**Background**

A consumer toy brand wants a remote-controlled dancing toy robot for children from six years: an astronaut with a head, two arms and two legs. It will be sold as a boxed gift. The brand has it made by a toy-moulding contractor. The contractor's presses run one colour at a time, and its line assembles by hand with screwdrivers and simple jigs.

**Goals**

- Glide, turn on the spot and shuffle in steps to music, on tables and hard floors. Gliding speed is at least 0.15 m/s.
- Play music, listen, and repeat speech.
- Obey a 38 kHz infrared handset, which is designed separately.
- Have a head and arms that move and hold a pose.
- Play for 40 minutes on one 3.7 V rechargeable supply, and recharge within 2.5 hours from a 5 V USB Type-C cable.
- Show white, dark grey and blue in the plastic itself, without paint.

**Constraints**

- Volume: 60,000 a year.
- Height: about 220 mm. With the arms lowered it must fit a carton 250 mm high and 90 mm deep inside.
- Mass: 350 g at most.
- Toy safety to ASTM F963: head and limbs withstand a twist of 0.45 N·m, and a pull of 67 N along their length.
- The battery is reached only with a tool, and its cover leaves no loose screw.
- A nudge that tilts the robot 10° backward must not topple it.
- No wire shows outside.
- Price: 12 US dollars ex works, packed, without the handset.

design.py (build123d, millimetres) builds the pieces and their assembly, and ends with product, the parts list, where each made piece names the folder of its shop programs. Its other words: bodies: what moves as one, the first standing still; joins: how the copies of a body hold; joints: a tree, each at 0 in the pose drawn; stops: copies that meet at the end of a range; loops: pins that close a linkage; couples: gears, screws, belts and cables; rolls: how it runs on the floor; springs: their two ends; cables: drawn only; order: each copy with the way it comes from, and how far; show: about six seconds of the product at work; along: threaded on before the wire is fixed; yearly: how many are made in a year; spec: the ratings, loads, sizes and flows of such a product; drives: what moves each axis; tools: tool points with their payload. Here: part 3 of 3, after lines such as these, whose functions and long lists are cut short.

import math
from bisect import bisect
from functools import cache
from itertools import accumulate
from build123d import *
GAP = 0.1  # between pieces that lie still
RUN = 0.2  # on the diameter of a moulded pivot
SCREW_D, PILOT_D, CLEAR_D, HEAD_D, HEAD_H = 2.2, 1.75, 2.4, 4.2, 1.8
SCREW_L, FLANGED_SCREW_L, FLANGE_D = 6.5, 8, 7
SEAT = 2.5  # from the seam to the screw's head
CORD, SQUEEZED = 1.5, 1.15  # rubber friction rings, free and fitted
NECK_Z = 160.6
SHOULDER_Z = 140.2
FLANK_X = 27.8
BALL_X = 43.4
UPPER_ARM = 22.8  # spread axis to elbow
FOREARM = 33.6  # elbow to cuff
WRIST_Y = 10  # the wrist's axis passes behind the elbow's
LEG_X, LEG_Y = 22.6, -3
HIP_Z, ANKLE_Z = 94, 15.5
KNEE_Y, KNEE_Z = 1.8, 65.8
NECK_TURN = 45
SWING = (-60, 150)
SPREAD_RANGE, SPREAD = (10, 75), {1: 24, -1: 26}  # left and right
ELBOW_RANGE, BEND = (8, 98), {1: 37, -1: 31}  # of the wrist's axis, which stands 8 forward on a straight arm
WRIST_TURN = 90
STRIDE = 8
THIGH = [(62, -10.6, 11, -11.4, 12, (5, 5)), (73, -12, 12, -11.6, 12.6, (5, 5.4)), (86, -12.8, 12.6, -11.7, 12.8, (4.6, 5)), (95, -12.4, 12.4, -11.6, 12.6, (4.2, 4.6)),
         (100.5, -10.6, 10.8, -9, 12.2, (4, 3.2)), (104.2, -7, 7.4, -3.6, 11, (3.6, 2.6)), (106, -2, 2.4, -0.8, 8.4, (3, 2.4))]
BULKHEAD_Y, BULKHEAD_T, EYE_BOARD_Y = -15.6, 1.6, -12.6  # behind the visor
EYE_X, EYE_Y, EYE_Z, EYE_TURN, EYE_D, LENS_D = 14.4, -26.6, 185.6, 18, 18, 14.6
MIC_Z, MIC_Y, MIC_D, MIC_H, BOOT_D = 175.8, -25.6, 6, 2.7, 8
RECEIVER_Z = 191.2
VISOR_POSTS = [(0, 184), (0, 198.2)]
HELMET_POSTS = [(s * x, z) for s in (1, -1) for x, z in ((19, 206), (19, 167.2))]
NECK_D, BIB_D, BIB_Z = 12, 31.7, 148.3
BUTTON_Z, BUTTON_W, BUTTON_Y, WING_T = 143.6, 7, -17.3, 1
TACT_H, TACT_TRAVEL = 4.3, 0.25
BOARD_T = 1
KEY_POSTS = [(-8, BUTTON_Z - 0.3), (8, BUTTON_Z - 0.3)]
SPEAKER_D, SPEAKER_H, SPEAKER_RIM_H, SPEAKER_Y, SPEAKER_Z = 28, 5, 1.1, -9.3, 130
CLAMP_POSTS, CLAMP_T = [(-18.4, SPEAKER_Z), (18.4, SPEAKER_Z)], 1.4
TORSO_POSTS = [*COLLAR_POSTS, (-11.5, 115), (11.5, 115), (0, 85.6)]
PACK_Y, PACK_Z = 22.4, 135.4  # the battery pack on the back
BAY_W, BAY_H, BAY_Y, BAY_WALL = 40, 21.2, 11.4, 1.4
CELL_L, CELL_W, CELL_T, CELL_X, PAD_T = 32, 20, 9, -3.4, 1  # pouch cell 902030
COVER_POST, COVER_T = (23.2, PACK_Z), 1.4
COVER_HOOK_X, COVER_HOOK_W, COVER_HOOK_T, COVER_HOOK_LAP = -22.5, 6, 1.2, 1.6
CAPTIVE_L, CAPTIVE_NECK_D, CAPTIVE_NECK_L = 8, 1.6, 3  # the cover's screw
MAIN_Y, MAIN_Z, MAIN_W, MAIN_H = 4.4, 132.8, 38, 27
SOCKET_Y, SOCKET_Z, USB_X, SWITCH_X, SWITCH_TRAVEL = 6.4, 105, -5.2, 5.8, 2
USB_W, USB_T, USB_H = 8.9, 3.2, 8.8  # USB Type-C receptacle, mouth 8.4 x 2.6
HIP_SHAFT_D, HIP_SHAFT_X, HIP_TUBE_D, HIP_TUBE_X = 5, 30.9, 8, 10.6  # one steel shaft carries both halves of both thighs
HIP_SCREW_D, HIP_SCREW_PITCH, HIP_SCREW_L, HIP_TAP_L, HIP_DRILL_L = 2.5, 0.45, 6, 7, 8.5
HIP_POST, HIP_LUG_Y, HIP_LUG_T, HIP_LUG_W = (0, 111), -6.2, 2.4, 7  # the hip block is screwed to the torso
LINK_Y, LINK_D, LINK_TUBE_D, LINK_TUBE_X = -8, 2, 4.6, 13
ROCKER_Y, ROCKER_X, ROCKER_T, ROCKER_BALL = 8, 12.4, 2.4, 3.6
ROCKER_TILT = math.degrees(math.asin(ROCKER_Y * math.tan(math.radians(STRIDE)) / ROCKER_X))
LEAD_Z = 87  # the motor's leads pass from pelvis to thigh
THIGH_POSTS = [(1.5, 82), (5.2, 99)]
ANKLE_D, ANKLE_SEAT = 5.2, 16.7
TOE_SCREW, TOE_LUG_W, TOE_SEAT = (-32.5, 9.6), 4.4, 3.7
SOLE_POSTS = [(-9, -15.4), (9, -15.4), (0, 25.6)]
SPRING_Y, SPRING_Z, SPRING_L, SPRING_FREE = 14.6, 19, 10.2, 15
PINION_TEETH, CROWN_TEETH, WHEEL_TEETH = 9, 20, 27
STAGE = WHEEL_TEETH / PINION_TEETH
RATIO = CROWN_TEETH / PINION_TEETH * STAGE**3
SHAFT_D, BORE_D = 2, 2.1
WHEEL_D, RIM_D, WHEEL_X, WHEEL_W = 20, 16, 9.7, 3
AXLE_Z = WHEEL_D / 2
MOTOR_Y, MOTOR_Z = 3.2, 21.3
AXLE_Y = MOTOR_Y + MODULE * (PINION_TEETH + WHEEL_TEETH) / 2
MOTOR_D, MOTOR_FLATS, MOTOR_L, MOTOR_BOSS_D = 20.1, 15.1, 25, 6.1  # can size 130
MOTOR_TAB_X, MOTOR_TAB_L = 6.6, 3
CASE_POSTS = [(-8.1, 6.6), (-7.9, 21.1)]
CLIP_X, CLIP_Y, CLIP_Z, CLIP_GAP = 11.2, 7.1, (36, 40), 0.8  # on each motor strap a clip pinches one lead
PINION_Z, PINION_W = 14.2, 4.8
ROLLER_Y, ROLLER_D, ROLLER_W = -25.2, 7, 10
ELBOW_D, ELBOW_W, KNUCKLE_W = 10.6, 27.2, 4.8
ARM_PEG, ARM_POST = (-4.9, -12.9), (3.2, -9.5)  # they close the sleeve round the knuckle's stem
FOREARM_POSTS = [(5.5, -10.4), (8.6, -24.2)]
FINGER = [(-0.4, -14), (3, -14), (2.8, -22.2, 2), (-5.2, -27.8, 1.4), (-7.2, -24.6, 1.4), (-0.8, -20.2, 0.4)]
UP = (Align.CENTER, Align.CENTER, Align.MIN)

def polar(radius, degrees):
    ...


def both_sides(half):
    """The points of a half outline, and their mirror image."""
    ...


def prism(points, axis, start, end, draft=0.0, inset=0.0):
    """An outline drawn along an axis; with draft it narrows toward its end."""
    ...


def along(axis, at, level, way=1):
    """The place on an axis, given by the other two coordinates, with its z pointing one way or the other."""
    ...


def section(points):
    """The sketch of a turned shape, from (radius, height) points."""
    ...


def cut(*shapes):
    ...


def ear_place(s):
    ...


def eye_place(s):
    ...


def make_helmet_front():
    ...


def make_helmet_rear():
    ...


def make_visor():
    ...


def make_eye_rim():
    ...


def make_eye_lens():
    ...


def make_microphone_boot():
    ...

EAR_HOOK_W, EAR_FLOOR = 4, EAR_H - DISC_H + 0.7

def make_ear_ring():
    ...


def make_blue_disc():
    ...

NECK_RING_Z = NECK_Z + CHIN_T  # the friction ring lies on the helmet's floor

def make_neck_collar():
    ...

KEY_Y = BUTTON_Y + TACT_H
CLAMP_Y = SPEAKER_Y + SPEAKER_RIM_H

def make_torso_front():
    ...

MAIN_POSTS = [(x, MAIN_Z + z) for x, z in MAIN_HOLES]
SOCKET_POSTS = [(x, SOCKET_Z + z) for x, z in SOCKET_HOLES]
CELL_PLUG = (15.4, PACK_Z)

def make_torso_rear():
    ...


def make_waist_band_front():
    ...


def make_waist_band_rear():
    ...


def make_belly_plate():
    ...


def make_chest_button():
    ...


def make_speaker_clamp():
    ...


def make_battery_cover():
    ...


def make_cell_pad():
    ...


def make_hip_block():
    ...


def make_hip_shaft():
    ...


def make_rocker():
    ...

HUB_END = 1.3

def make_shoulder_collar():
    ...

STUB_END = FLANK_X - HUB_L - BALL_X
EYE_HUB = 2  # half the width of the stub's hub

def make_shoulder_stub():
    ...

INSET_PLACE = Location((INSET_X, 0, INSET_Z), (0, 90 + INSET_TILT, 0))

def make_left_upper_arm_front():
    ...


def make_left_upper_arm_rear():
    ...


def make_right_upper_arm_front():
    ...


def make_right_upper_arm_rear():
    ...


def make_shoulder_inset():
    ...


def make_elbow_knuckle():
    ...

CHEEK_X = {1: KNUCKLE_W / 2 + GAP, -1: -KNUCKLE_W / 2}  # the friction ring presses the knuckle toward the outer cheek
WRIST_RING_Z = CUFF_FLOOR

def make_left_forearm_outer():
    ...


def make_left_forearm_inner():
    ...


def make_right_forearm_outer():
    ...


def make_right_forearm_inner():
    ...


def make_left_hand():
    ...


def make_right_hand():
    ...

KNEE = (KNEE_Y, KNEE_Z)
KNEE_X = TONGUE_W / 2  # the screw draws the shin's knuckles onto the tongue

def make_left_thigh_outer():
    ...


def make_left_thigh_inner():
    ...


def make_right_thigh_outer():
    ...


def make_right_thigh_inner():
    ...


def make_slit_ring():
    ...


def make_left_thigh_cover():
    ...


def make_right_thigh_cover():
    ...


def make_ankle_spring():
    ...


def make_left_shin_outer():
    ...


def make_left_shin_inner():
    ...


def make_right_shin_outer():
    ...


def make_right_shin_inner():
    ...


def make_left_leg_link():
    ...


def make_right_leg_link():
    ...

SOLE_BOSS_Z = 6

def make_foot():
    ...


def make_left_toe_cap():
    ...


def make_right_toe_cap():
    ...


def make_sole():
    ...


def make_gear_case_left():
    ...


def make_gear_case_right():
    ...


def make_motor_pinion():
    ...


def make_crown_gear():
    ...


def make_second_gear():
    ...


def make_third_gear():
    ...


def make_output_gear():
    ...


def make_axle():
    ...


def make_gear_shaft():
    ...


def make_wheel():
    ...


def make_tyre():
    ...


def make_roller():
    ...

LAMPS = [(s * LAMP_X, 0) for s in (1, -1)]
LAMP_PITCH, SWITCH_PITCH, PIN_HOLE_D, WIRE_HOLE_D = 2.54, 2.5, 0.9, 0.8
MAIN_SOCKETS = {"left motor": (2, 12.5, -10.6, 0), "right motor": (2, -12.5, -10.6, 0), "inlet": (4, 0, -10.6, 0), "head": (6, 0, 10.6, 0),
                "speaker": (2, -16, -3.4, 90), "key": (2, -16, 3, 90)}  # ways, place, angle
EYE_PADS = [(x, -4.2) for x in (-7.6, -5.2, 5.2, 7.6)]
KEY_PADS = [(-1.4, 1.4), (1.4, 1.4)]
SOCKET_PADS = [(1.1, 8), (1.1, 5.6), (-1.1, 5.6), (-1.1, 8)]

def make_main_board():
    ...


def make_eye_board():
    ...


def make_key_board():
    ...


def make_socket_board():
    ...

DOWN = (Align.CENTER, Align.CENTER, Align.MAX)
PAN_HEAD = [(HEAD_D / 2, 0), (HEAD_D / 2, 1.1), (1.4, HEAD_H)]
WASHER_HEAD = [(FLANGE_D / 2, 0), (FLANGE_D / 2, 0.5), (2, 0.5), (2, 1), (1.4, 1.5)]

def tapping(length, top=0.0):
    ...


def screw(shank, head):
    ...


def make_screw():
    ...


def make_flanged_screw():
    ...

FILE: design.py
def make_captive_screw():
    return screw([*tapping(CAPTIVE_L, -CAPTIVE_NECK_L), (CAPTIVE_NECK_D / 2, -CAPTIVE_NECK_L), (CAPTIVE_NECK_D / 2, 0)], PAN_HEAD)


def make_hip_screw():
    r = HIP_SCREW_D / 2
    return screw([(0, -HIP_SCREW_L), (r - 0.3, -HIP_SCREW_L), (r, 0.3 - HIP_SCREW_L), (r, 0)], WASHER_HEAD)


ROLLER_PIN_L = 16


def make_roller_pin():
    with BuildPart() as pin:
        Cylinder(SHAFT_D / 2, ROLLER_PIN_L, align=UP)
        chamfer(pin.edges().filter_by(GeomType.CIRCLE), 0.2)
    return pin.part


def friction_ring(bore):
    with BuildPart() as ring:
        Torus((bore + CORD) / 2, CORD / 2)
    return ring.part


MOTOR_SHAFT_L, MOTOR_BOSS_H = 9, 1.6


def make_motor():
    with BuildPart() as motor:
        for less, top, length in ((0, 0, MOTOR_L - 5), (1, 5 - MOTOR_L, 5)):  # can and end cap
            with BuildSketch(Plane.XY.offset(top)):
                Circle((MOTOR_D - less) / 2)
                Rectangle(MOTOR_D, MOTOR_FLATS - less, mode=Mode.INTERSECT)
            extrude(amount=-length)
        fillet(motor.faces().sort_by(Axis.Z)[-1].edges(), 0.9)
        Cylinder(MOTOR_BOSS_D / 2, MOTOR_BOSS_H, align=UP)
        Cylinder(SHAFT_D / 2 + 0.02, 2 * MOTOR_BOSS_H + 2, mode=Mode.SUBTRACT)
        with Locations((0, 0, -MOTOR_L)):
            Cylinder(MOTOR_BOSS_D / 2, MOTOR_TAB_L / 2, align=DOWN)
            with Locations((-MOTOR_TAB_X, 0, 0), (MOTOR_TAB_X, 0, 0)):
                Box(0.4, 2, MOTOR_TAB_L, align=DOWN)
    return motor.part


def make_motor_shaft():
    with BuildPart() as shaft:
        with Locations((0, 0, -MOTOR_BOSS_H - 0.9)):
            Cylinder(SHAFT_D / 2, MOTOR_SHAFT_L + MOTOR_BOSS_H + 0.9, align=UP)
        chamfer(shaft.edges().group_by(Axis.Z)[-1], 0.2)
    return shaft.part


def make_capacitor():
    with BuildPart() as capacitor:
        Box(3.8, 3.4, 1.8)
        fillet(capacitor.edges(), 0.7)
        Cylinder(0.25, 2 * MOTOR_TAB_X - 0.4, rotation=(0, 90, 0))
    return capacitor.part


def make_cell():
    with BuildPart() as cell:
        Box(CELL_L, CELL_W, CELL_T, align=UP)
        fillet(cell.edges().filter_by(Axis.X), 0.3 * CELL_T)
        with Locations((CELL_L / 2, 0, CELL_T)):  # the protection board's end is thinner
            Box(8, CELL_W, CELL_T, mode=Mode.SUBTRACT)
    return cell.part


SPEAKER_FLOOR_Z, SPEAKER_PADS = -3.1, [(s * 1.4, -8.9) for s in (1, -1)]


def make_speaker():
    r = SPEAKER_D / 2
    with BuildPart() as speaker:
        revolve(section([(0, -0.7), (4.9, -1.8), (9.2, -0.4), (r - 2, -0.4), (r - 2, 0), (r, 0), (r, -SPEAKER_RIM_H), (11.7, -SPEAKER_RIM_H), (11.4, SPEAKER_FLOOR_Z),
                         (6.75, SPEAKER_FLOOR_Z), (6.75, -SPEAKER_H, 0.5), (0, -SPEAKER_H)]), Axis.Z)
        with Locations((0, SPEAKER_PADS[0][1], SPEAKER_FLOOR_Z)):  # terminals
            Box(5.1, 3.6, 0.6, align=DOWN)
    return speaker.part


def make_microphone():
    with BuildPart() as microphone:
        Cylinder(MIC_D / 2, MIC_H, align=UP)
        fillet(microphone.edges().filter_by(GeomType.CIRCLE), 0.2)
        with Locations((-1.1, 0, 0), (1.1, 0, 0)):
            Cylinder(0.65, 0.2, align=DOWN)
    return microphone.part


def make_led():
    with BuildPart() as led:
        revolve(section([(0, 0), (1.9, 0), (1.9, 1), (1.5, 1), (1.5, 5.16, 1.4), (0, 5.16)]), Axis.Z)
        with Locations((-LAMP_PITCH / 2, 0, 0), (LAMP_PITCH / 2, 0, 0)):
            Box(0.5, 0.5, 4, align=DOWN)
    return led.part


def make_infrared_receiver():
    with BuildPart() as receiver:
        Box(5, 4, 2.4, align=UP)
        with Locations((0, 0, 2.4)):
            Cone(1.7, 0.8, 1.6, align=UP)
    return receiver.part


def make_key_switch_body():
    with BuildPart() as body:
        Box(6, 6, 3.5, align=UP)
        with GridLocations(0, 4.5, 1, 2):
            Box(9, 0.7, 0.3, align=UP)
        with Locations((0, 0, 3.5)):
            Cylinder(1.85, 1.3, align=DOWN, mode=Mode.SUBTRACT)
    return body.part


def make_key_switch_button():
    with BuildPart() as button:
        with Locations((0, 0, TACT_H)):
            Cylinder(1.75, 1.6, align=DOWN)
        chamfer(button.edges().group_by(Axis.Z)[-1], 0.15)
    return button.part


def make_power_switch_body():
    with BuildPart() as body:
        Box(8.5, 3.7, 3.5, align=UP)
        with Locations((0, 0, 3.5)):
            Box(2.2 + SWITCH_TRAVEL, 1.7, 1, align=DOWN, mode=Mode.SUBTRACT)
        with GridLocations(SWITCH_PITCH, 0, 3, 1):
            Box(0.6, 0.4, 3.2, align=DOWN)
    return body.part


def make_power_switch_lever():
    with BuildPart() as lever:
        with Locations((-SWITCH_TRAVEL / 2, 0, 2.55)):
            Box(2, 1.5, 7.95, align=UP)
    return lever.part


def make_usb_socket():  # USB Type-C receptacle
    with BuildPart() as socket:
        with BuildSketch():
            SlotOverall(USB_W, USB_T)
        extrude(amount=USB_H)
        with BuildSketch(Plane.XY.offset(USB_H)):
            SlotOverall(8.4, 2.6)
        extrude(amount=-6.2, mode=Mode.SUBTRACT)
        Box(6.7, 0.7, USB_H - 1.7, align=UP)
    return socket.part


SIGNAL_PLUG = (1.25, 3, 3.2, 4.2, 5.6)  # pitch, length beyond the end pins, width, socket's height, mated height
CELL_CONNECTOR = (2, 3.9, 4.5, 6, 8)  # JST PH


def plug_outline(ways, pitch, ends, width, less):
    """A plug's section, with the rib that keys it."""
    x, y = ((ways - 1) * pitch + ends) / 2 - less, width / 2 - less
    return both_sides([(x, -y), (x, y - 0.3), (x / 2, y - 0.3), (x / 2, y)])


def board_socket(ways, pitch, ends, width, height, _):
    with BuildPart() as socket:
        Box((ways - 1) * pitch + ends, width, height, align=UP)
        cut(prism(plug_outline(ways, pitch, ends, width, 0.4), "z", 1, height))
    return socket.part


def lead_plug(ways, pitch, ends, width, height, mated):
    with BuildPart() as plug:
        add(prism(plug_outline(ways, pitch, ends, width, 0.38), "z", 1, height + 0.2))
        with Locations((0, 0, mated)):
            Box((ways - 1) * pitch + ends, width - 0.6, mated - height - 0.2, align=DOWN)
    return plug.part

# ---------------------------------------------------------------- places

SIDES = {1: "left", -1: "right"}
HERE = Location()
FORWARD = Rot(90, 0, 0)  # a board or speaker that faces the front
BACKWARD = Plane((0, 0, 0), x_dir=(-1, 0, 0), z_dir=(0, 1, 0)).location
TURN = {1: HERE, -1: Rot(0, 0, 180)}  # a left piece, used on the right

EYE_BOARD = Pos(0, EYE_BOARD_Y + BOARD_T, EYE_Z) * FORWARD
KEY_BOARD = Pos(0, KEY_Y + BOARD_T, BUTTON_Z) * FORWARD
MAIN_BOARD = Pos(0, MAIN_Y, MAIN_Z) * FORWARD
SOCKET_BOARD = Pos(0, SOCKET_Y - BOARD_T, SOCKET_Z) * BACKWARD
ON_TOP = Pos(0, 0, BOARD_T)
SOCKETS = {name: MAIN_BOARD * Location((x, y, BOARD_T), (0, 0, angle)) for name, (_, x, y, angle) in MAIN_SOCKETS.items()}
PAIRS = [name for name, row in MAIN_SOCKETS.items() if row[0] == 2]
CELL_SOCKET = Pos(CELL_PLUG[0], MAIN_Y, CELL_PLUG[1]) * BACKWARD * Rot(0, 0, 90)
POWER_SWITCH = SOCKET_BOARD * Pos(-SWITCH_X, 0, BOARD_T)
MICROPHONE = Pos(0, MIC_Y + 1 + MIC_H, MIC_Z) * FORWARD
SPEAKER = Pos(0, SPEAKER_Y, SPEAKER_Z) * FORWARD * Rot(0, 0, 90)
CELL = Pos(CELL_X, BAY_Y + PAD_T, PACK_Z) * Rot(-90, 0, 0)

MID_SWING = polar(-1, 90 - sum(SWING) / 2)
COLLAR = {s: Plane((s * FLANK_X, 0, SHOULDER_Z), x_dir=(0, *MID_SWING), z_dir=(s, 0, 0)).location for s in SIDES}
STUB = {s: Pos(s * BALL_X, 0, SHOULDER_Z) * TURN[s] for s in SIDES}
UPPER = {s: Location((s * BALL_X, 0, SHOULDER_Z), (0, -s * SPREAD[s], 0)) for s in SIDES}
ELBOW = {s: UPPER[s] * Pos(0, 0, -UPPER_ARM) for s in SIDES}
LOWER = {s: ELBOW[s] * Rot(-BEND[s], 0, 0) for s in SIDES}
WRIST = {s: LOWER[s] * Pos(0, WRIST_Y, -FOREARM) for s in SIDES}
LEG = {s: Pos(s * LEG_X, LEG_Y, 0) for s in SIDES}
MOTOR = {s: LEG[s] * Pos(0, MOTOR_Y, MOTOR_Z) * Rot(180, 0, 0) for s in SIDES}
LAYSHAFT = {s: LEG[s] * along("x", (MOTOR_Y, AXLE_Z), 0) for s in SIDES}
AXLE = {s: LEG[s] * along("x", (AXLE_Y, AXLE_Z), 0) for s in SIDES}
ROLLER = {s: LEG[s] * along("x", (ROLLER_Y, ROLLER_D / 2), 0) for s in SIDES}
WHEELS = [LEG[s] * along("x", (AXLE_Y, AXLE_Z), way * WHEEL_X, way) for s in SIDES for way in SIDES]

# Each screw's place, by what it holds
SCREWS = {
    "helmet": [along("y", at, SEAT) for at in HELMET_POSTS],
    "eye board": [along("y", at, EYE_BOARD_Y + BOARD_T) for at in VISOR_POSTS],
    "torso": [along("y", at, SEAT) for at in TORSO_POSTS],
    "speaker": [along("y", at, CLAMP_Y + CLAMP_T) for at in CLAMP_POSTS],
    "hip block": [along("y", HIP_POST, HIP_LUG_Y + HIP_LUG_T)],
    "key board": [along("y", at, KEY_Y + BOARD_T) for at in KEY_POSTS],
    "main board": [along("y", at, MAIN_Y - BOARD_T, -1) for at in MAIN_POSTS],
    "socket board": [along("y", at, SOCKET_Y - BOARD_T, -1) for at in SOCKET_POSTS],
}
FLANGED_SCREWS = {}
for s, side in SIDES.items():
    SCREWS |= {
        f"{side} upper arm": [UPPER[s] * along("y", (0, 0), EYE_HUB + SEAT), UPPER[s] * along("y", (s * ARM_POST[0], ARM_POST[1]), SEAT)],
        f"{side} forearm": [LOWER[s] * along("x", at, s * (seam - SEAT), -s) for at, seam in (((0, 0), CHEEK_X[-1]), *((at, 0) for at in FOREARM_POSTS))],
        f"{side} thigh": [LEG[s] * along("x", at, s * SEAT, s) for at in THIGH_POSTS],
        f"{side} knee": [LEG[s] * along("x", KNEE, -s * (KNEE_X + SEAT), -s)],
        f"{side} case": [LEG[s] * along("x", at, -SEAT, -1) for at in CASE_POSTS],
        f"{side} sole": [LEG[s] * along("z", at, SOLE_BOSS_Z - SEAT, -1) for at in SOLE_POSTS],
        f"{side} toe": [LEG[s] * along("x", TOE_SCREW, -s * TOE_SEAT, -s)],
    }
    FLANGED_SCREWS |= {
        f"{side} stub": [STUB[s] * along("x", (0, 0), STUB_END, -1)],
        f"{side} ankle": [LEG[s] * along("x", (0, ANKLE_Z), way * (ANKLE_SEAT + GAP), way) for way in SIDES],
    }
SMALL_RINGS = [place for s in SIDES for place in (STUB[s] * along("x", (0, 0), STUB_END + HUB_END + SQUEEZED / 2), ELBOW[s] * along("x", (0, 0), s * (SQUEEZED - KNUCKLE_W) / 2))]
LARGE_RINGS = [place for s in SIDES for place in (UPPER[s] * along("y", (0, 0), -EYE_HUB - SQUEEZED / 2), WRIST[s] * Pos(0, 0, WRIST_RING_Z + SQUEEZED / 2))]
DISCS = [*(ear_place(s) * Pos(0, 0, EAR_FLOOR) for s in SIDES), *(LEG[s] * along("x", (0, ANKLE_Z), way * ANKLE_SEAT, way) for s in SIDES for way in SIDES)]


def copies(piece, places):
    return [place * piece for place in places]


def each(places, then=HERE):
    return [place * then for place in places.values()]


def all_of(groups):
    return [place for places in groups.values() for place in places]


if __name__ == "__main__":
    assembly = Compound(children=[
        HERE * make_torso_front(),  # Torso front-1
        HERE * make_torso_rear(),  # Torso rear-1
        HERE * make_waist_band_front(),  # Waist band front-1
        HERE * make_waist_band_rear(),  # Waist band rear-1
        HERE * make_belly_plate(),  # Belly plate-1
        HERE * make_chest_button(),  # Chest button-1
        HERE * make_neck_collar(),  # Neck collar-1
        Pos(0, 0, NECK_RING_Z + SQUEEZED / 2) * friction_ring(NECK_D),  # Neck ring-1
        KEY_BOARD * make_key_board(),  # Key board-1
        KEY_BOARD * ON_TOP * make_key_switch_body(),  # Key switch body-1
        KEY_BOARD * ON_TOP * make_key_switch_button(),  # Key switch button-1
        SPEAKER * make_speaker(),  # Speaker-1
        Pos(0, CLAMP_Y, SPEAKER_Z) * BACKWARD * make_speaker_clamp(),  # Speaker clamp-1
        MAIN_BOARD * make_main_board(),  # Main board-1
        *copies(board_socket(2, *SIGNAL_PLUG), [SOCKETS[name] for name in PAIRS]),  # Two-way socket
        *copies(lead_plug(2, *SIGNAL_PLUG), [SOCKETS[name] for name in PAIRS]),  # Two-way plug
        SOCKETS["inlet"] * board_socket(4, *SIGNAL_PLUG),  # Four-way socket-1
        SOCKETS["inlet"] * lead_plug(4, *SIGNAL_PLUG),  # Four-way plug-1
        SOCKETS["head"] * board_socket(6, *SIGNAL_PLUG),  # Six-way socket-1
        SOCKETS["head"] * lead_plug(6, *SIGNAL_PLUG),  # Six-way plug-1
        CELL_SOCKET * board_socket(2, *CELL_CONNECTOR),  # Cell socket-1
        CELL_SOCKET * lead_plug(2, *CELL_CONNECTOR),  # Cell plug-1
        SOCKET_BOARD * make_socket_board(),  # Socket board-1
        SOCKET_BOARD * Pos(-USB_X, 0, BOARD_T) * make_usb_socket(),  # USB socket-1
        POWER_SWITCH * make_power_switch_body(),  # Power switch body-1
        POWER_SWITCH * make_power_switch_lever(),  # Power switch lever-1
        CELL * Pos(0, 0, -PAD_T) * make_cell_pad(),  # Cell pad-1
        CELL * make_cell(),  # Cell-1
        Pos(0, PACK_Y, PACK_Z) * Rot(-90, 0, 0) * make_battery_cover(),  # Battery cover-1
        along("y", COVER_POST, PACK_Y + COVER_T) * make_captive_screw(),  # Captive screw-1
        Pos(0, LEG_Y, HIP_Z) * make_hip_block(),  # Hip block-1
        along("x", (LEG_Y, HIP_Z), 0) * make_hip_shaft(),  # Hip shaft-1
        *copies(make_hip_screw(), [along("x", (LEG_Y, HIP_Z), s * HIP_SHAFT_X, s) for s in SIDES]),  # Hip screw
        Pos(0, LEG_Y + ROCKER_Y, HIP_Z) * FORWARD * make_rocker(),  # Rocker-1
        HERE * make_helmet_front(),  # Helmet front-1
        HERE * make_helmet_rear(),  # Helmet rear-1
        HERE * make_visor(),  # Visor-1
        *copies(make_eye_rim(), map(eye_place, SIDES)),  # Eye rim
        *copies(make_eye_lens(), map(eye_place, SIDES)),  # Eye lens
        *copies(make_ear_ring(), map(ear_place, SIDES)),  # Ear ring
        *copies(make_blue_disc(), DISCS),  # Blue disc
        Pos(0, MIC_Y, MIC_Z) * BACKWARD * make_microphone_boot(),  # Microphone boot-1
        MICROPHONE * make_microphone(),  # Microphone-1
        EYE_BOARD * make_eye_board(),  # Eye board-1
        *copies(make_led(), [EYE_BOARD * Pos(*at, BOARD_T) for at in LAMPS]),  # Eye LED
        EYE_BOARD * Pos(0, RECEIVER_Z - EYE_Z, BOARD_T) * make_infrared_receiver(),  # Infrared receiver-1
        *copies(make_shoulder_collar(), each(COLLAR)),  # Shoulder collar
        *copies(make_shoulder_stub(), each(STUB)),  # Shoulder stub
        UPPER[1] * make_left_upper_arm_front(),  # Left upper arm front-1
        UPPER[1] * make_left_upper_arm_rear(),  # Left upper arm rear-1
        UPPER[-1] * make_right_upper_arm_front(),  # Right upper arm front-1
        UPPER[-1] * make_right_upper_arm_rear(),  # Right upper arm rear-1
        *copies(make_shoulder_inset(), [UPPER[s] * TURN[s] * INSET_PLACE for s in SIDES]),  # Shoulder inset
        *copies(make_elbow_knuckle(), [ELBOW[s] * TURN[s] for s in SIDES]),  # Elbow knuckle
        LOWER[1] * make_left_forearm_outer(),  # Left forearm outer-1
        LOWER[1] * make_left_forearm_inner(),  # Left forearm inner-1
        LOWER[-1] * make_right_forearm_outer(),  # Right forearm outer-1
        LOWER[-1] * make_right_forearm_inner(),  # Right forearm inner-1
        WRIST[1] * make_left_hand(),  # Left hand-1
        WRIST[-1] * make_right_hand(),  # Right hand-1
        *copies(friction_ring(4.5), SMALL_RINGS),  # Small joint ring
        *copies(friction_ring(5.5), LARGE_RINGS),  # Large joint ring
        LEG[1] * make_left_thigh_outer(),  # Left thigh outer-1
        LEG[1] * make_left_thigh_inner(),  # Left thigh inner-1
        LEG[1] * make_left_thigh_cover(),  # Left thigh cover-1
        LEG[1] * make_left_shin_outer(),  # Left shin outer-1
        LEG[1] * make_left_shin_inner(),  # Left shin inner-1
        LEG[1] * make_left_leg_link(),  # Left leg link-1
        LEG[1] * make_left_toe_cap(),  # Left toe cap-1
        LEG[-1] * make_right_thigh_outer(),  # Right thigh outer-1
        LEG[-1] * make_right_thigh_inner(),  # Right thigh inner-1
        LEG[-1] * make_right_thigh_cover(),  # Right thigh cover-1
        LEG[-1] * make_right_shin_outer(),  # Right shin outer-1
        LEG[-1] * make_right_shin_inner(),  # Right shin inner-1
        LEG[-1] * make_right_leg_link(),  # Right leg link-1
        LEG[-1] * make_right_toe_cap(),  # Right toe cap-1
        *copies(make_slit_ring(), [LEG[s] * along("x", (-LEG_Y - 0.5, LEAD_Z), s * THIGH[2][3], -s) for s in SIDES]),  # Slit ring
        *copies(make_foot(), each(LEG)),  # Foot
        *copies(make_sole(), each(LEG)),  # Sole
        *copies(make_ankle_spring(), each(LEG, Pos(0, SPRING_Y, SPRING_Z))),  # Ankle spring
        *copies(make_gear_case_left(), each(LEG)),  # Gear case left
        *copies(make_gear_case_right(), each(LEG)),  # Gear case right
        *copies(make_motor(), each(MOTOR)),  # Motor
        *copies(make_motor_shaft(), each(MOTOR)),  # Motor shaft
        *copies(make_capacitor(), each(MOTOR, Pos(0, 0, 0.4 - MOTOR_L - MOTOR_TAB_L))),  # Motor capacitor
        *copies(make_motor_pinion(), each(LEG, Pos(0, MOTOR_Y, PINION_Z))),  # Motor pinion
        *copies(make_gear_shaft(), each(LAYSHAFT)),  # Gear shaft
        *copies(make_crown_gear(), each(LAYSHAFT)),  # Crown gear
        *copies(make_second_gear(), each(AXLE)),  # Second gear
        *copies(make_third_gear(), each(LAYSHAFT)),  # Third gear
        *copies(make_output_gear(), each(AXLE)),  # Output gear
        *copies(make_axle(), each(AXLE)),  # Axle
        *copies(make_wheel(), WHEELS),  # Wheel
        *copies(make_tyre(), WHEELS),  # Tyre
        *copies(make_roller(), each(ROLLER)),  # Roller
        *copies(make_roller_pin(), each(ROLLER, Pos(0, 0, -ROLLER_PIN_L / 2))),  # Roller pin
        *copies(make_screw(), all_of(SCREWS)),  # Screw
        *copies(make_flanged_screw(), all_of(FLANGED_SCREWS)),  # Flanged screw
    ])

# ---------------------------------------------------------------- leads

SIGNAL_D, MOTOR_LEAD_D, CELL_LEAD_D = 0.8, 0.9, 1  # 30, 28 and 26 AWG


def spot(place, *at):
    return list((place * Pos(*at)).position) if at else list(place.position)


def aim(place, *way):
    return list((place * Pos(*way)).position - place.position)


def lead(d, colour, leaves, arrives, *stations):
    """A wire through (body, point) stations, with the directions in which it leaves and arrives."""
    points = [Vector(at) for _, at in stations]
    runs = [0, *accumulate((b - a).length for a, b in zip(points, points[1:]))]
    curve = Edge.make_spline(points, [Vector(way).normalized() * 1.2 for way in (leaves, arrives)], parameters=runs, scale=False)
    ways = [curve.tangent_at(at) for at in points]
    return {"d": d, "finish": f"{colour} plastic",
            "through": [[body, [round(v, 2) for v in at], [round(v, 3) for v in way]] for (body, _), at, way in zip(stations, points, ways)]}


def crimp(name, k):
    """Where a lead leaves its plug on the main board."""
    return spot(SOCKETS[name], (k - (MAIN_SOCKETS[name][0] - 1) / 2) * SIGNAL_PLUG[0], 0, SIGNAL_PLUG[4])


def on(body, *points):
    return [(body, at) for at in points]


# Each lead that joins the torso's halves has a service loop, so that it can be plugged with the back held this far off
OPEN = 50


def motor_lead(s, k):
    """Behind the motor it hangs in a free loop, which takes the stride; the clip on the motor's strap keeps that from the solder."""
    side, e = SIDES[s], k - 0.5
    start, w = crimp(f"{side} motor", k if s > 0 else 1 - k), 2 * e
    body = [(10.8 + e, -5.2, 120.6 - e), (6.8 + e, -5, 116.6), (5.8 + e, -7.4, 111.4), (6 + e, -9.4, 106), (6 + e, -5.6, 102.2), (6 + e, 1.4, 101), (5.6 + e, 7.6, 98.4), (5.4 + e, 8, 92),
            (5.4 + e, 3.8, 87.8 + e), (8.6, 0.2, LEAD_Z + e)]
    leg = [(-11, 2.8, LEAD_Z + e), (-4.4, 1, LEAD_Z + 0.4 + e), (0.8 + e, -3.6, 83.6), (1.6 + e, -4, 75), (1.6 + e, -3.8, KNEE_Z), (1.1 + 1.1 * w, -1, 60.4), (0.5 + 2 * w, 4.4, 58),
           (3.6 * w, 10, 56), (5.4 * w, 12.8, 52), (8 * w, 14, 44)]
    foot = [(9.8 * w, 13.4, 36), (10.8 * w, 10.3, 32.2), *((CLIP_X * w, CLIP_Y, z) for z in (CLIP_Z[0] - 0.8, CLIP_Z[0] + 0.4, CLIP_Z[1])), (10.6 * w, CLIP_Y + 0.1, 45),
            (8.8 * w, 6.4, 48), (MOTOR_TAB_X * w, MOTOR_Y + 1, MOTOR_Z + MOTOR_L + MOTOR_TAB_L - 0.6)]
    return lead(MOTOR_LEAD_D, ("black", "red")[k], (0, -1, 0), (-s * e, -1, 0), *on("torso", start, *((s * x, y, z) for x, y, z in body)),
                *((f"{side} {part}", spot(LEG[s], s * x, y, z)) for part, points in (("leg", leg), ("foot", foot)) for x, y, z in points))


def head_lead(k, colour):
    """They make one turn in the neck collar. Two go through the bulkhead to the microphone, four to the eye board."""
    start, (x, y) = crimp("head", k), polar(1.4, 180 - 60 * (0, 5, 1, 4, 2, 3)[k])
    radius = 11.6 - 0.9 * (5 - k)
    turn = [(*polar(radius - shrink, angle), BIB_Z + rise) for angle, shrink, rise in ((-50, 0, 1.4), (10, 0, 2), (70, 0, 2.4), (130, 0, 2.8), (190, 0.4, 3.4), (245, 1.4, 4.4))]
    neck = on("torso", start, (start[0] + 0.4, -5.4, start[2] + 3), *turn, (x + 0.4, y - 1.6, NECK_Z - 3.4), (x, y, NECK_Z + 1.6))
    if k < 2:
        pad = spot(MICROPHONE, 2.2 * k - 1.1, 0, -0.2)
        head = [(x, y - 1.2, NECK_Z + 8), (pad[0], -7, MIC_Z - 0.4), (pad[0], BULKHEAD_Y, MIC_Z), pad]
    else:
        pad = spot(EYE_BOARD, *EYE_PADS[k - 2], 0)
        head = [(x, y, NECK_Z + 9), (0.7 * pad[0], -3, pad[2] - 3), pad]
    return lead(SIGNAL_D, colour, (0, -1, 0), (0, -1, 0), *neck, *on("head", *head))


def speaker_lead(k):
    x, y, z = crimp("speaker", k)
    pad = spot(SPEAKER, *SPEAKER_PADS[1 - k], SPEAKER_FLOOR_Z - 0.6)
    loop = [(x + 3.4, y - 3.2, z), (-6, -2.8, z + 2), (4, -1.6, 135.6 + k), (14.4, -1.2, 136 + k), (19.6 + k, -1.2, 130.4), (16.6, -1.4, 125.8 - k), (12, -1.8, 127.2 + k)]
    return lead(SIGNAL_D, ("red", "black")[k], (0, -1, 0), (-0.6, -1, 0.2), *on("torso", (x, y, z), *loop, pad))


def key_lead(k):
    x, y, z = crimp("key", k)
    loop = [(x + 3.2, y - 3.2, z + 1.6), (-2, -4.4, 139.4 + k), (15, -3.6, 138.6 + k), (20.6 - k, -5.4, 142.2), (16, -7.6, 146.6 - k), (6.4, -9.2, 147 - k)]
    return lead(SIGNAL_D, ("black", "yellow")[k], (0, -1, 0), (-1, -1, 0), *on("torso", (x, y, z), *loop, spot(KEY_BOARD, *KEY_PADS[1 - k], 0)))


def inlet_lead(k):
    x, y, z = crimp("inlet", k)
    pad = spot(SOCKET_BOARD, *SOCKET_PADS[k], 0)
    return lead(SIGNAL_D, ("yellow", "black", "red", "green")[k], (0, -1, 0), (0, 1, 0), *on("torso", (x, y, z), (x, y - 3.2, z - 3.4), (x, -1, 115.4), pad))


def cell_lead(k):
    """It is long enough to be plugged with the cell outside, and is then folded into the bay's end."""
    end, plug = spot(CELL, CELL_L / 2, -7.4 + 1.4 * k, CELL_T / 4), spot(CELL_SOCKET, (0.5 - k) * CELL_CONNECTOR[0], 0, CELL_CONNECTOR[4])
    x = 19 - 1.2 * k
    fold = [(x, 14.4, end[2] - 5), (x, 14.4, 130), (x, 17.6, 126.4), (x - 0.1, 20.8, 130), (x - 0.1, 21, 140.4), (plug[0] + 0.6 - 0.4 * k, 19.5, 144.6 - 1.2 * k), (13.2, 18, 140.6 - k), (plug[0] - 0.4, 15.6, plug[2] + 1.4)]
    return lead(CELL_LEAD_D, ("black", "red")[k], (1, 0, 0), (0, -1, 0), *on("torso", end, *fold, plug))


# ---------------------------------------------------------------- product

WHITE, GREY, BLUE = "#eef0f6 plastic", "#3b3f4a plastic", "#1478c8 plastic"
MOULDED = {
    ("ABS", WHITE): ["Torso front", "Torso rear", "Belly plate", "Chest button", "Speaker clamp", "Battery cover", "Helmet front", "Helmet rear", "Foot",
                     *(f"{side} {shell}" for side in ("Left", "Right") for shell in ("upper arm front", "upper arm rear", "forearm outer", "forearm inner",
                                                                                     "thigh outer", "thigh inner", "shin outer", "shin inner"))],
    ("ABS", GREY): ["Waist band front", "Waist band rear", "Neck collar", "Ear ring", "Shoulder collar", "Shoulder inset", "Sole",
                    "Left thigh cover", "Right thigh cover", "Left toe cap", "Right toe cap"],
    ("TPU", BLUE): ["Blue disc"],
    ("ABS", "#8a8d94 plastic"): ["Eye rim"],
    ("PC", GREY): ["Visor"],  # tinted, and open to infrared
    ("PC", "opal white plastic"): ["Eye lens"],  # it diffuses the LED's light
    ("PVC", GREY): ["Left hand", "Right hand"],
    ("acetal (POM)", WHITE): ["Hip block", "Rocker", "Elbow knuckle", "Gear case left", "Gear case right", "Motor pinion", "Second gear", "Output gear", "Wheel", "Roller"],
    ("acetal (POM)", GREY): ["Shoulder stub"],
    ("PA6", "#e8e0c8 plastic"): ["Crown gear", "Third gear"],
    ("TPE", "black rubber"): ["Tyre"],
    ("silicone", "black rubber"): ["Microphone boot"],
}
OTHERS = {
    ("FR4", "green"): ["Main board", "Eye board", "Key board", "Socket board"],
    ("stainless spring steel 301", "stainless steel"): ["Left leg link", "Right leg link"],
    ("spring steel", "steel"): ["Ankle spring"],
    ("cold-heading steel C10C", "nickel"): ["Axle", "Gear shaft"],
    ("bolt steel 23MnB4", "nickel"): ["Hip shaft"],
    ("foam", "black foam"): ["Cell pad"],
    ("foam", WHITE): ["Slit ring"],
}


def bought(name, material, finish, grams):
    return {"bought": name, "material": material, "finish": finish, "grams": grams}


MOTOR_NAME, MOTOR_RPM, MOTOR_TORQUE = "small brushed DC motor 130, 3.7 V, 13000 rpm, knurled shaft 2 x 9", 13000, 0.0007
LIMIT_TORQUE, EFFICIENCY = 0.00085, 0.65  # at the driver's limit of 0.56 A; through four meshes
ABUSE_TORQUE, ABUSE_PULL = 0.45, 67
KEY_NAME, SWITCH_NAME = "tactile switch 6 x 6 x 4.3, surface mount, 1.6 N", "slide switch SPDT, 8.5 x 3.7, 2 mm travel, lever 7"
BOUGHT = {
    "Screw": {"bought": "TAPPING 2.2x6.5"},
    "Flanged screw": bought("washer-head tapping screw 2.2 x 8, flange 7", "steel", "zinc steel", 0.4)
    | {"threads": [{"male": True, "d": SCREW_D, "pitch": -1, "from": [0, 0, 0], "to": [0, 0, -FLANGED_SCREW_L]}]},
    "Captive screw": bought("captive tapping screw 2.2 x 8, neck 1.6 x 3", "steel", "zinc steel", 0.3)
    | {"threads": [{"male": True, "d": SCREW_D, "pitch": -1, "from": [0, 0, -CAPTIVE_NECK_L], "to": [0, 0, -CAPTIVE_L]}]},
    "Hip screw": bought("washer-head screw M2.5 x 6, flange 7, with locking patch", "steel", "zinc steel", 0.45)
    | {"threads": [{"male": True, "d": HIP_SCREW_D, "pitch": HIP_SCREW_PITCH, "from": [0, 0, 0], "to": [0, 0, -HIP_SCREW_L]}]},
    "Roller pin": {"bought": "ISO2338 2x16"},
    "Small joint ring": {"bought": "ORING 4.5x1.5"},
    "Large joint ring": {"bought": "ORING 5.5x1.5"},
    "Neck ring": {"bought": "ORING 12x1.5"},
    "Eye LED": {"bought": "LED 3", "finish": "clear"},
    "Motor": bought(MOTOR_NAME, "steel", "zinc steel", 16.6),
    "Motor shaft": bought(MOTOR_NAME, "steel", "steel", 0.27),
    "Motor capacitor": bought("ceramic capacitor 100 nF 50 V, axial", "ceramic", "yellow plastic", 0.1),
    "Cell": bought("lithium polymer pouch cell 902030, 3.7 V, 500 mAh, 5 C discharge, with protection board and its cut-off thermistor", "foil pouch, lithium polymer", "silver foil", 10),
    "Speaker": bought("film-cone speaker, 28 mm, 8 ohm, 0.5 W", "zinc steel", "black", 5.5),
    "Microphone": bought("omnidirectional electret microphone, 6 mm, 2 V", "aluminium", "black", 0.25),
    "Infrared receiver": bought("infrared receiver 38 kHz, 3 V, surface mount", "epoxy", "black plastic", 0.1),
    "Key switch body": bought(KEY_NAME, "PA6", "black plastic", 0.25),
    "Key switch button": bought(KEY_NAME, "acetal (POM)", "grey plastic", 0.025),
    "Power switch body": bought(SWITCH_NAME, "zinc steel", "zinc steel", 0.24),
    "Power switch lever": bought(SWITCH_NAME, "acetal (POM)", "black plastic", 0.04),
    "USB socket": bought("USB Type-C receptacle, vertical, 8.8 high, 6 pins, 5 V 3 A", "stainless steel", "nickel", 0.5),
    "Cell socket": bought("board socket JST PH, 2 ways, 2 A", "PA6", "white plastic", 0.15),
    "Cell plug": bought("crimp plug JST PH, 2 ways, 2 A", "PA6", "white plastic", 0.1),
    **{f"{word}-way {kind}": bought(f"{form} {kind} 1.25 mm, {ways} ways, 1 A", "PA6", "white plastic", 0.03 * ways)
       for word, ways in (("Two", 2), ("Four", 4), ("Six", 6)) for kind, form in (("socket", "board"), ("plug", "crimp"))},
}


def screws(*wanted):
    """The names of the screws that hold these things."""
    names = []
    for piece, groups in (("Screw", SCREWS), ("Flanged screw", FLANGED_SCREWS)):
        held = [name for name, places in groups.items() for _ in places]
        names += [f"{piece}-{k}" for k, name in enumerate(held, 1) if name in wanted]
    return names


def hinge(name, on, moves, place, axis, span=None, **more):
    return {"name": name, "type": "hinge", "on": on, "moves": moves, "at": spot(place), "axis": aim(place, *axis), **({"range": list(span)} if span else {}), **more}


def stops(joint, span, *between):
    return [{"joint": joint, "at": end, "between": list(between)} for end in span]


def put(names, way, travel=40):
    return {"put": [names] if isinstance(names, str) else names, "from": list(way), "travel": travel}


FRONT, REAR, ABOVE, BELOW = (0, -1, 0), (0, 1, 0), (0, 0, 1), (0, 0, -1)
PLUS_X, MINUS_X = (1, 0, 0), (-1, 0, 0)
SIGNAL_SOCKETS = [*(f"Two-way socket-{k + 1}" for k in range(len(PAIRS))), "Four-way socket-1", "Six-way socket-1"]
SIGNAL_PLUGS = [name.replace("socket", "plug") for name in SIGNAL_SOCKETS]

bodies = {
    "torso": ["Torso front-1"],
    "head": ["Helmet front-1", "Helmet rear-1", "Visor-1", "Microphone boot-1", "Microphone-1", "Eye board-1", "Infrared receiver-1",
             *(f"{piece}-{k}" for piece in ("Eye rim", "Eye lens", "Eye LED", "Ear ring", "Blue disc") for k in (1, 2)), *screws("helmet", "eye board")],
    "rocker": ["Rocker-1"],
    "button": ["Chest button-1", "Key switch button-1"],  # the button only lies against the switch's plunger, and moves with it
    "switch lever": ["Power switch lever-1"],
}
joins = [
    ["Belly plate-1", "Torso front-1", "glue"], ["Waist band rear-1", "Torso rear-1", "glue"],  # solvent cement on their pegs
    ["Hip shaft-1", "Hip block-1", "press"], ["Microphone boot-1", "Visor-1", "press"], ["Microphone-1", "Microphone boot-1", "press"],
    ["Cell pad-1", "Torso rear-1", "glue"], ["Cell-1", "Cell pad-1", "glue"],  # the pad is a double-sided foam tape
    # Plugs are held by their contacts' springs and a friction lock, and pull out by hand
    ["Cell plug-1", "Cell socket-1", "press"], *([plug, socket, "press"] for plug, socket in zip(SIGNAL_PLUGS, SIGNAL_SOCKETS)),
    *([socket, "Main board-1", "solder"] for socket in (*SIGNAL_SOCKETS, "Cell socket-1")),
    *([part, "Eye board-1", "solder"] for part in ("Eye LED-1", "Eye LED-2", "Infrared receiver-1")),
    *([part, "Socket board-1", "solder"] for part in ("USB socket-1", "Power switch body-1")),
    ["Key switch body-1", "Key board-1", "solder"],
]
joints = [
    hinge("neck", "torso", "head", Pos(0, 0, NECK_Z), ABOVE, (-NECK_TURN, NECK_TURN), holds_by=["Neck ring-1", "Helmet front-1"]),
    hinge("rocker", "torso", "rocker", Pos(0, LEG_Y + ROCKER_Y, HIP_Z), REAR, (-ROCKER_TILT, ROCKER_TILT)),
    {"name": "chest key", "type": "slide", "on": "torso", "moves": "button", "at": [0, BUTTON_Y, BUTTON_Z], "axis": REAR, "range": [0, TACT_TRAVEL]},
    {"name": "power", "type": "slide", "on": "torso", "moves": "switch lever", "at": spot(POWER_SWITCH, 0, 0, 3), "axis": MINUS_X, "range": [0, SWITCH_TRAVEL]},
]
limits = stops("neck", (-NECK_TURN, NECK_TURN), "Helmet rear-1", "Neck collar-1")
loops, couples, springs, drives, rolling, order = [], [], [], [], [], []

for n, (s, side) in enumerate(SIDES.items(), 1):
    Side, out, inward = side.capitalize(), (s, 0, 0), (-s, 0, 0)
    pair = (2 * n - 1, 2 * n)
    swing_ring, elbow_ring, spread_ring, wrist_ring = (f"{size} joint ring-{k}" for size in ("Small", "Large") for k in pair)
    wheels, tyres, discs = [f"Wheel-{k}" for k in pair], [f"Tyre-{k}" for k in pair], [f"Blue disc-{k + 2}" for k in pair]
    arm_front, arm_rear, fore_outer, fore_inner, hand, thigh_outer, thigh_inner, cover, shin_outer, shin_inner, link, toe = (
        f"{Side} {piece}-1" for piece in ("upper arm front", "upper arm rear", "forearm outer", "forearm inner", "hand", "thigh outer", "thigh inner",
                                          "thigh cover", "shin outer", "shin inner", "leg link", "toe cap"))
    collar, stub, inset, knuckle, foot, sole, case, lid, motor, shaft, capacitor, pinion, layshaft, crown, second, third, output, axle, roller, roller_pin, spring, slit_ring = (
        f"{piece}-{n}" for piece in ("Shoulder collar", "Shoulder stub", "Shoulder inset", "Elbow knuckle", "Foot", "Sole", "Gear case left",
                                     "Gear case right", "Motor", "Motor shaft", "Motor capacitor", "Motor pinion", "Gear shaft", "Crown gear", "Second gear",
                                     "Third gear", "Output gear", "Axle", "Roller", "Roller pin", "Ankle spring", "Slit ring"))
    bodies |= {
        f"{side} shoulder": [stub, swing_ring, *screws(f"{side} stub")],
        f"{side} upper arm": [arm_front, arm_rear, inset, knuckle, spread_ring, *screws(f"{side} upper arm")],
        f"{side} forearm": [fore_outer, fore_inner, elbow_ring, *screws(f"{side} forearm")],
        f"{side} hand": [hand, wrist_ring],
        f"{side} leg": [thigh_outer, thigh_inner, slit_ring, cover, shin_outer, shin_inner, *discs, *screws(f"{side} thigh", f"{side} knee")],
        f"{side} link": [link],
        f"{side} foot": [foot, sole, toe, case, lid, motor, capacitor, layshaft, roller_pin, spring, *screws(*(f"{side} {what}" for what in ("case", "sole", "toe", "ankle")))],
        f"{side} rotor": [shaft, pinion],
        f"{side} crown gear": [crown],
        f"{side} second gear": [second],
        f"{side} third gear": [third],
        f"{side} axle": [axle, output, *wheels, *tyres],
        f"{side} roller": [roller],
    }
    joins += [[f"Blue disc-{n}", f"Ear ring-{n}", "press"], [cover, thigh_outer, "snap"], [slit_ring, thigh_inner, "glue"], [layshaft, case, "press"], [pinion, shaft, "press"], [output, axle, "press"],
              [capacitor, motor, "solder"], *([disc, shin, "press"] for disc, shin in zip(discs[::s], (shin_outer, shin_inner))),
              *([wheel, axle, "press"] for wheel in wheels), *([tyre, wheel, "press"] for tyre, wheel in zip(tyres, wheels))]

    spread, bend = [end - SPREAD[s] for end in SPREAD_RANGE], [end - BEND[s] for end in ELBOW_RANGE]
    twist, stride = (-WRIST_TURN, WRIST_TURN), (-STRIDE, STRIDE)
    joints += [
        hinge(f"{side} swing", "torso", f"{side} shoulder", Pos(s * FLANK_X, 0, SHOULDER_Z), MINUS_X, SWING, holds_by=[swing_ring, collar]),
        hinge(f"{side} spread", f"{side} shoulder", f"{side} upper arm", UPPER[s], (0, -s, 0), spread, holds_by=[spread_ring, stub]),
        hinge(f"{side} elbow", f"{side} upper arm", f"{side} forearm", ELBOW[s], MINUS_X, bend, holds_by=[elbow_ring, knuckle]),
        hinge(f"{side} wrist", f"{side} forearm", f"{side} hand", WRIST[s], ABOVE, twist, holds_by=[wrist_ring, fore_outer]),
        # The hips have no drive of their own: the foot that rolls ahead swings its leg, and the rocker the other one back
        hinge(f"{side} hip", "torso", f"{side} leg", LEG[s] * Pos(0, 0, HIP_Z), MINUS_X, stride, holds_by="load"),
        hinge(f"{side} ankle", f"{side} leg", f"{side} foot", LEG[s] * Pos(0, 0, ANKLE_Z), PLUS_X, stride),
        hinge(f"{side} link", "torso", f"{side} link", Pos(s * LINK_TUBE_X, LEG_Y + LINK_Y, HIP_Z), MINUS_X, stride),
        hinge(f"{side} wheels", f"{side} foot", f"{side} axle", AXLE[s], ABOVE),
        hinge(f"{side} third gear", f"{side} foot", f"{side} third gear", LAYSHAFT[s], ABOVE),
        hinge(f"{side} second gear", f"{side} foot", f"{side} second gear", AXLE[s], ABOVE),
        hinge(f"{side} crown gear", f"{side} foot", f"{side} crown gear", LAYSHAFT[s], ABOVE),
        hinge(f"{side} motor", f"{side} foot", f"{side} rotor", MOTOR[s], ABOVE),
        hinge(f"{side} roller", f"{side} foot", f"{side} roller", ROLLER[s], ABOVE),
    ]
    limits += [*stops(f"{side} swing", SWING, stub, collar), *stops(f"{side} spread", spread, arm_front, stub), *stops(f"{side} elbow", bend, fore_outer, knuckle),
               *stops(f"{side} wrist", twist, hand, fore_inner), *stops(f"{side} hip", stride, thigh_inner, "Hip block-1")]
    loops += [{"between": [f"{side} link", f"{side} foot"], "at": spot(LEG[s], -s * 6, LINK_Y, ANKLE_Z), "axis": PLUS_X},
              # The rocker ends in a ball, which slides and turns in the thigh's slot, not in a pin
              {"between": [f"{side} leg", "rocker"], "type": "slot", "along": [-s * ROCKER_Y, ROCKER_X, 0], "at": [s * ROCKER_X, LEG_Y + ROCKER_Y, HIP_Z], "axis": PLUS_X}]
    couples += [{"follows": f"{side} third gear", "drive": f"{side} wheels", "ratio": -STAGE, "between": [third, output]},
                {"follows": f"{side} second gear", "drive": f"{side} third gear", "ratio": -STAGE, "between": [second, third]},
                {"follows": f"{side} crown gear", "drive": f"{side} second gear", "ratio": -STAGE, "between": [crown, second]},
                {"follows": f"{side} motor", "drive": f"{side} crown gear", "ratio": CROWN_TEETH / PINION_TEETH, "between": [pinion, crown]}]
    springs.append({"copy": spring, "from": [f"{side} foot", spot(LEG[s], 0, SPRING_Y, SPRING_Z)], "to": [f"{side} leg", spot(LEG[s], 0, SPRING_Y, SPRING_Z + SPRING_L)]})
    drives.append({"joint": f"{side} wheels", "by": [motor, shaft], "rated": MOTOR_TORQUE * RATIO * EFFICIENCY, "peak": LIMIT_TORQUE * RATIO * EFFICIENCY,
                   "speed": 0.8 * MOTOR_RPM * 6 / RATIO, "brake": False})
    rolling += [[f"{side} wheels", *tyres], [f"{side} roller", roller]]

    ankle_screws = screws(f"{side} ankle")
    order += [
        {"group": f"{side} motor", "steps": [{"put": [motor, shaft]}, put(pinion, BELOW, 15), put(capacitor, ABOVE, 10)]},
        *({"group": wheel, "steps": [{"put": [wheel]}, put(tyre, way, 10)]} for wheel, tyre, way in zip(wheels, tyres, (PLUS_X, MINUS_X))),
        {"group": f"{side} axle", "steps": [{"put": [axle]}, put(second, PLUS_X, 25)]},
        {"group": f"{side} drive", "steps": [
            {"put": [case]}, *(put(part, MINUS_X) for part in (layshaft, f"@{side} axle", crown, f"@{side} motor", third, output, lid, screws(f"{side} case"))),
            put(f"@{wheels[0]}", PLUS_X, 10), put(f"@{wheels[1]}", MINUS_X, 10), put(link, inward, 15)]},
        {"group": f"{side} roller", "steps": [{"put": [roller]}, put(roller_pin, PLUS_X, 20)]},
        {"group": f"{side} sole", "steps": [{"put": [sole]}, put(f"@{side} roller", ABOVE, 15)]},
        {"group": f"{side} leg", "steps": [
            {"put": [f"@{side} drive"]}, {"put": [foot], "path": [[0, 0, 56], [-s * 7, 0, 0], [0, 0, 50]]}, put(f"@{side} sole", BELOW, 20), put(screws(f"{side} sole"), BELOW, 20),
            put(toe, FRONT, 25), put(screws(f"{side} toe"), inward), put(thigh_inner, inward), put(slit_ring, inward, 15), put(thigh_outer, out), put(screws(f"{side} thigh"), out),
            put(spring, ABOVE, 10), put(shin_outer, out), put(shin_inner, inward), put(screws(f"{side} knee"), inward), put(ankle_screws[0], PLUS_X), put(ankle_screws[1], MINUS_X),
            put(discs[0], PLUS_X, 10), put(discs[1], MINUS_X, 10)]},
        {"group": f"{side} hand", "steps": [{"put": [hand]}, put(wrist_ring, aim(WRIST[s], *ABOVE), 10)]},
        {"group": f"{side} forearm", "steps": [
            {"put": [fore_outer]}, *(put(part, aim(LOWER[s], *inward)) for part in (f"@{side} hand", knuckle, elbow_ring, fore_inner, screws(f"{side} forearm")))]},
        {"group": f"{side} arm", "steps": [
            {"put": [arm_front]}, *(put(part, REAR) for part in (spread_ring, stub, inset, f"@{side} forearm", arm_rear, screws(f"{side} upper arm"))),
            *(put(part, inward, 20) for part in (swing_ring, collar, screws(f"{side} stub")))]},
        {"group": f"{side} ear", "steps": [{"put": [f"Ear ring-{n}"]}, put(f"Blue disc-{n}", aim(ear_place(s), *ABOVE), 10)]},
    ]

# The leads are soldered on and laid in before each limb or shell is closed, and plugged in while the back is held open; the order leaves them out
order += [
    {"group": "face", "steps": [
        {"put": ["Visor-1"]}, put("Microphone boot-1", REAR, 15), put("Microphone-1", REAR, 15),
        *({"put": [f"{piece}-{n}"], "path": [aim(eye_place(s), 0, 0, -3), [0, 20, 0]]} for n, s in enumerate(SIDES, 1) for piece in ("Eye rim", "Eye lens"))]},
    {"group": "eye board", "steps": [{"put": ["Eye board-1"]}, put(["Eye LED-1", "Eye LED-2", "Infrared receiver-1"], FRONT, 10)]},
    {"group": "neck", "steps": [{"put": ["Neck collar-1"]}, put("Neck ring-1", ABOVE, 10)]},
    {"group": "head", "steps": [
        {"put": ["Helmet front-1"]}, put("@face", FRONT),
        *(put(part, REAR) for part in ("@eye board", screws("eye board"), "@left ear", "@right ear", "@neck", "Helmet rear-1", screws("helmet")))]},
    {"group": "key", "steps": [{"put": ["Key board-1"]}, put(["Key switch body-1", "Key switch button-1"], FRONT, 10)]},
    {"group": "main board", "steps": [{"put": ["Main board-1"]}, put(SIGNAL_SOCKETS, FRONT, 10), put("Cell socket-1", REAR, 10)]},
    {"group": "socket board", "steps": [{"put": ["Socket board-1"]}, put("USB socket-1", REAR, 10), put(["Power switch body-1", "Power switch lever-1"], REAR, 10)]},
    {"group": "back", "steps": [
        {"put": ["Torso rear-1"]}, put("Waist band rear-1", REAR), *(put(part, FRONT) for part in ("@main board", "@socket board", screws("main board", "socket board"), SIGNAL_PLUGS))]},
    {"group": "legs", "steps": [
        {"put": ["Hip block-1"]}, put("Hip shaft-1", PLUS_X, 50), put("@left leg", PLUS_X), put("Rocker-1", MINUS_X), put("@right leg", MINUS_X),
        *(put(part, (s, 0, 0)) for n, (s, side) in enumerate(SIDES.items(), 1) for part in (f"Hip screw-{n}", f"{side.capitalize()} thigh cover-1"))]},
    {"put": ["Torso front-1"]},
    *(put(part, REAR, 80) for part in ("Chest button-1", "@key", screws("key board"), "Speaker-1", "Speaker clamp-1", screws("speaker"), "@legs",
                                       screws("hip block"), "@head", "@left arm", "@right arm")),
    put("@back", REAR, OPEN), put(screws("torso"), REAR), put("Waist band front-1", FRONT), put("Belly plate-1", FRONT),
    *(put(part, REAR, 25) for part in ("Cell pad-1", "Cell plug-1", "Cell-1")),
    {"put": ["Battery cover-1"], "path": [[COVER_HOOK_LAP + RUN, 0, 0], [0, 25, 0]]}, put("Captive screw-1", REAR, 25),
]

pieces = {name: {"folder": name.lower().replace(" ", "_"), "material": material, "finish": finish}
          for (material, finish), names in (MOULDED | OTHERS).items() for name in names} | BOUGHT
pieces["Hip shaft"]["threads"] = [{"male": False, "d": HIP_SCREW_D, "pitch": HIP_SCREW_PITCH, "from": [0, 0, s * HIP_SHAFT_X], "to": [0, 0, s * (HIP_SHAFT_X - HIP_TAP_L)]} for s in SIDES]

product = {
    "name": "Astronaut dancing robot",
    "yearly": 60000,
    "pieces": pieces,
    "bodies": bodies,
    "joins": joins,
    "joints": joints,
    "stops": limits,
    "loops": loops,
    "couples": couples,
    "springs": springs,
    "drives": drives,
    "tools": [{"on": f"{side.capitalize()} hand-1", "at": spot(WRIST[s], s * FINGER[3][0], 0, FINGER[3][1]), "payload_kg": 0} for s, side in SIDES.items()],  # the hands carry nothing
    "rolls": {"along": FRONT, "wheels": rolling},
    # Rails. VBAT: the protected cell, 3.7 V, 2.5 A, by its leads and 2 A plug to the main board; the peak draw is 1.7 A. A pair of MOSFETs, worked by the
    # slide switch through the yellow inlet lead, passes it on as VSYS and so stops the drives. +3V0: a regulator, 0.1 A, for processor, memory and microphone.
    # The processor measures VSYS; under 3.3 V it stops the drives and blinks the eyes.
    # VUSB: 5 V, 0.3 A from the Type-C socket by the red and black inlet leads to the charger, which lights the lamp beside the socket by the green one.
    # Each motor: one bridge of the HR8833 on VSYS, limited to 0.56 A, by a pair down its leg; its fault line goes to the processor; no brakes or encoders.
    # Speaker: the amplifier, 0.5 W, by its pair. Chest key: a processor input, by its pair.
    # Eye LEDs (20 mA), infrared receiver and microphone: VSYS and processor pins, by six leads through the neck.
    "cables": [
        *(motor_lead(s, k) for s in SIDES for k in (0, 1)),
        *(head_lead(k, colour) for k, colour in enumerate(("white", "grey", "green", "blue", "black", "red"))),
        *(wire(k) for wire, count in ((speaker_lead, 2), (key_lead, 2), (inlet_lead, 4), (cell_lead, 2)) for k in range(count)),
    ],
    "order": order,
    "show": [
        {"light": True, "move": {"chest key": TACT_TRAVEL, "power": SWITCH_TRAVEL}, "seconds": 0.5},
        {"move": {"chest key": 0, "roll": 25, "left hip": STRIDE, "left swing": -35, "right swing": 55, "neck": 25}, "seconds": 1},
        {"move": {"roll": 65, "left hip": -STRIDE, "left swing": 55, "right swing": -35, "neck": -25}, "seconds": 1.2},
        {"move": {"roll": 100, "left hip": STRIDE, "left swing": 120, "right swing": 120, "left elbow": 40, "right elbow": 45, "neck": 0}, "seconds": 1.2},
        {"move": {"roll": 50, "left hip": 0, "left spread": 40, "right spread": 40, "left wrist": 80, "right wrist": -80}, "seconds": 1.2},
        {"move": {"roll": 0, **{f"{side} {joint}": 0 for side in SIDES.values() for joint in ("swing", "spread", "elbow", "wrist")}}, "seconds": 1.2},
    ],
    "spec": {
        "size": [None, None, 220], "volts": 3.7, "run_hours": 0.67,
        "grams": 300,
        "loads": [  # the torque and tension tests for toys, ASTM F963
            *({"joint": joint, "newton_metres": ABUSE_TORQUE} for joint in ("neck", "left swing", "left spread", "left elbow", "left wrist", "left hip")),
            {"on": "Helmet front-1", "newtons": ABUSE_PULL, "way": ABOVE},
            {"on": "Left hand-1", "newtons": ABUSE_PULL, "way": aim(WRIST[1], *BELOW)},
            {"on": "Left shin outer-1", "newtons": ABUSE_PULL, "way": BELOW},
        ],
    },
}
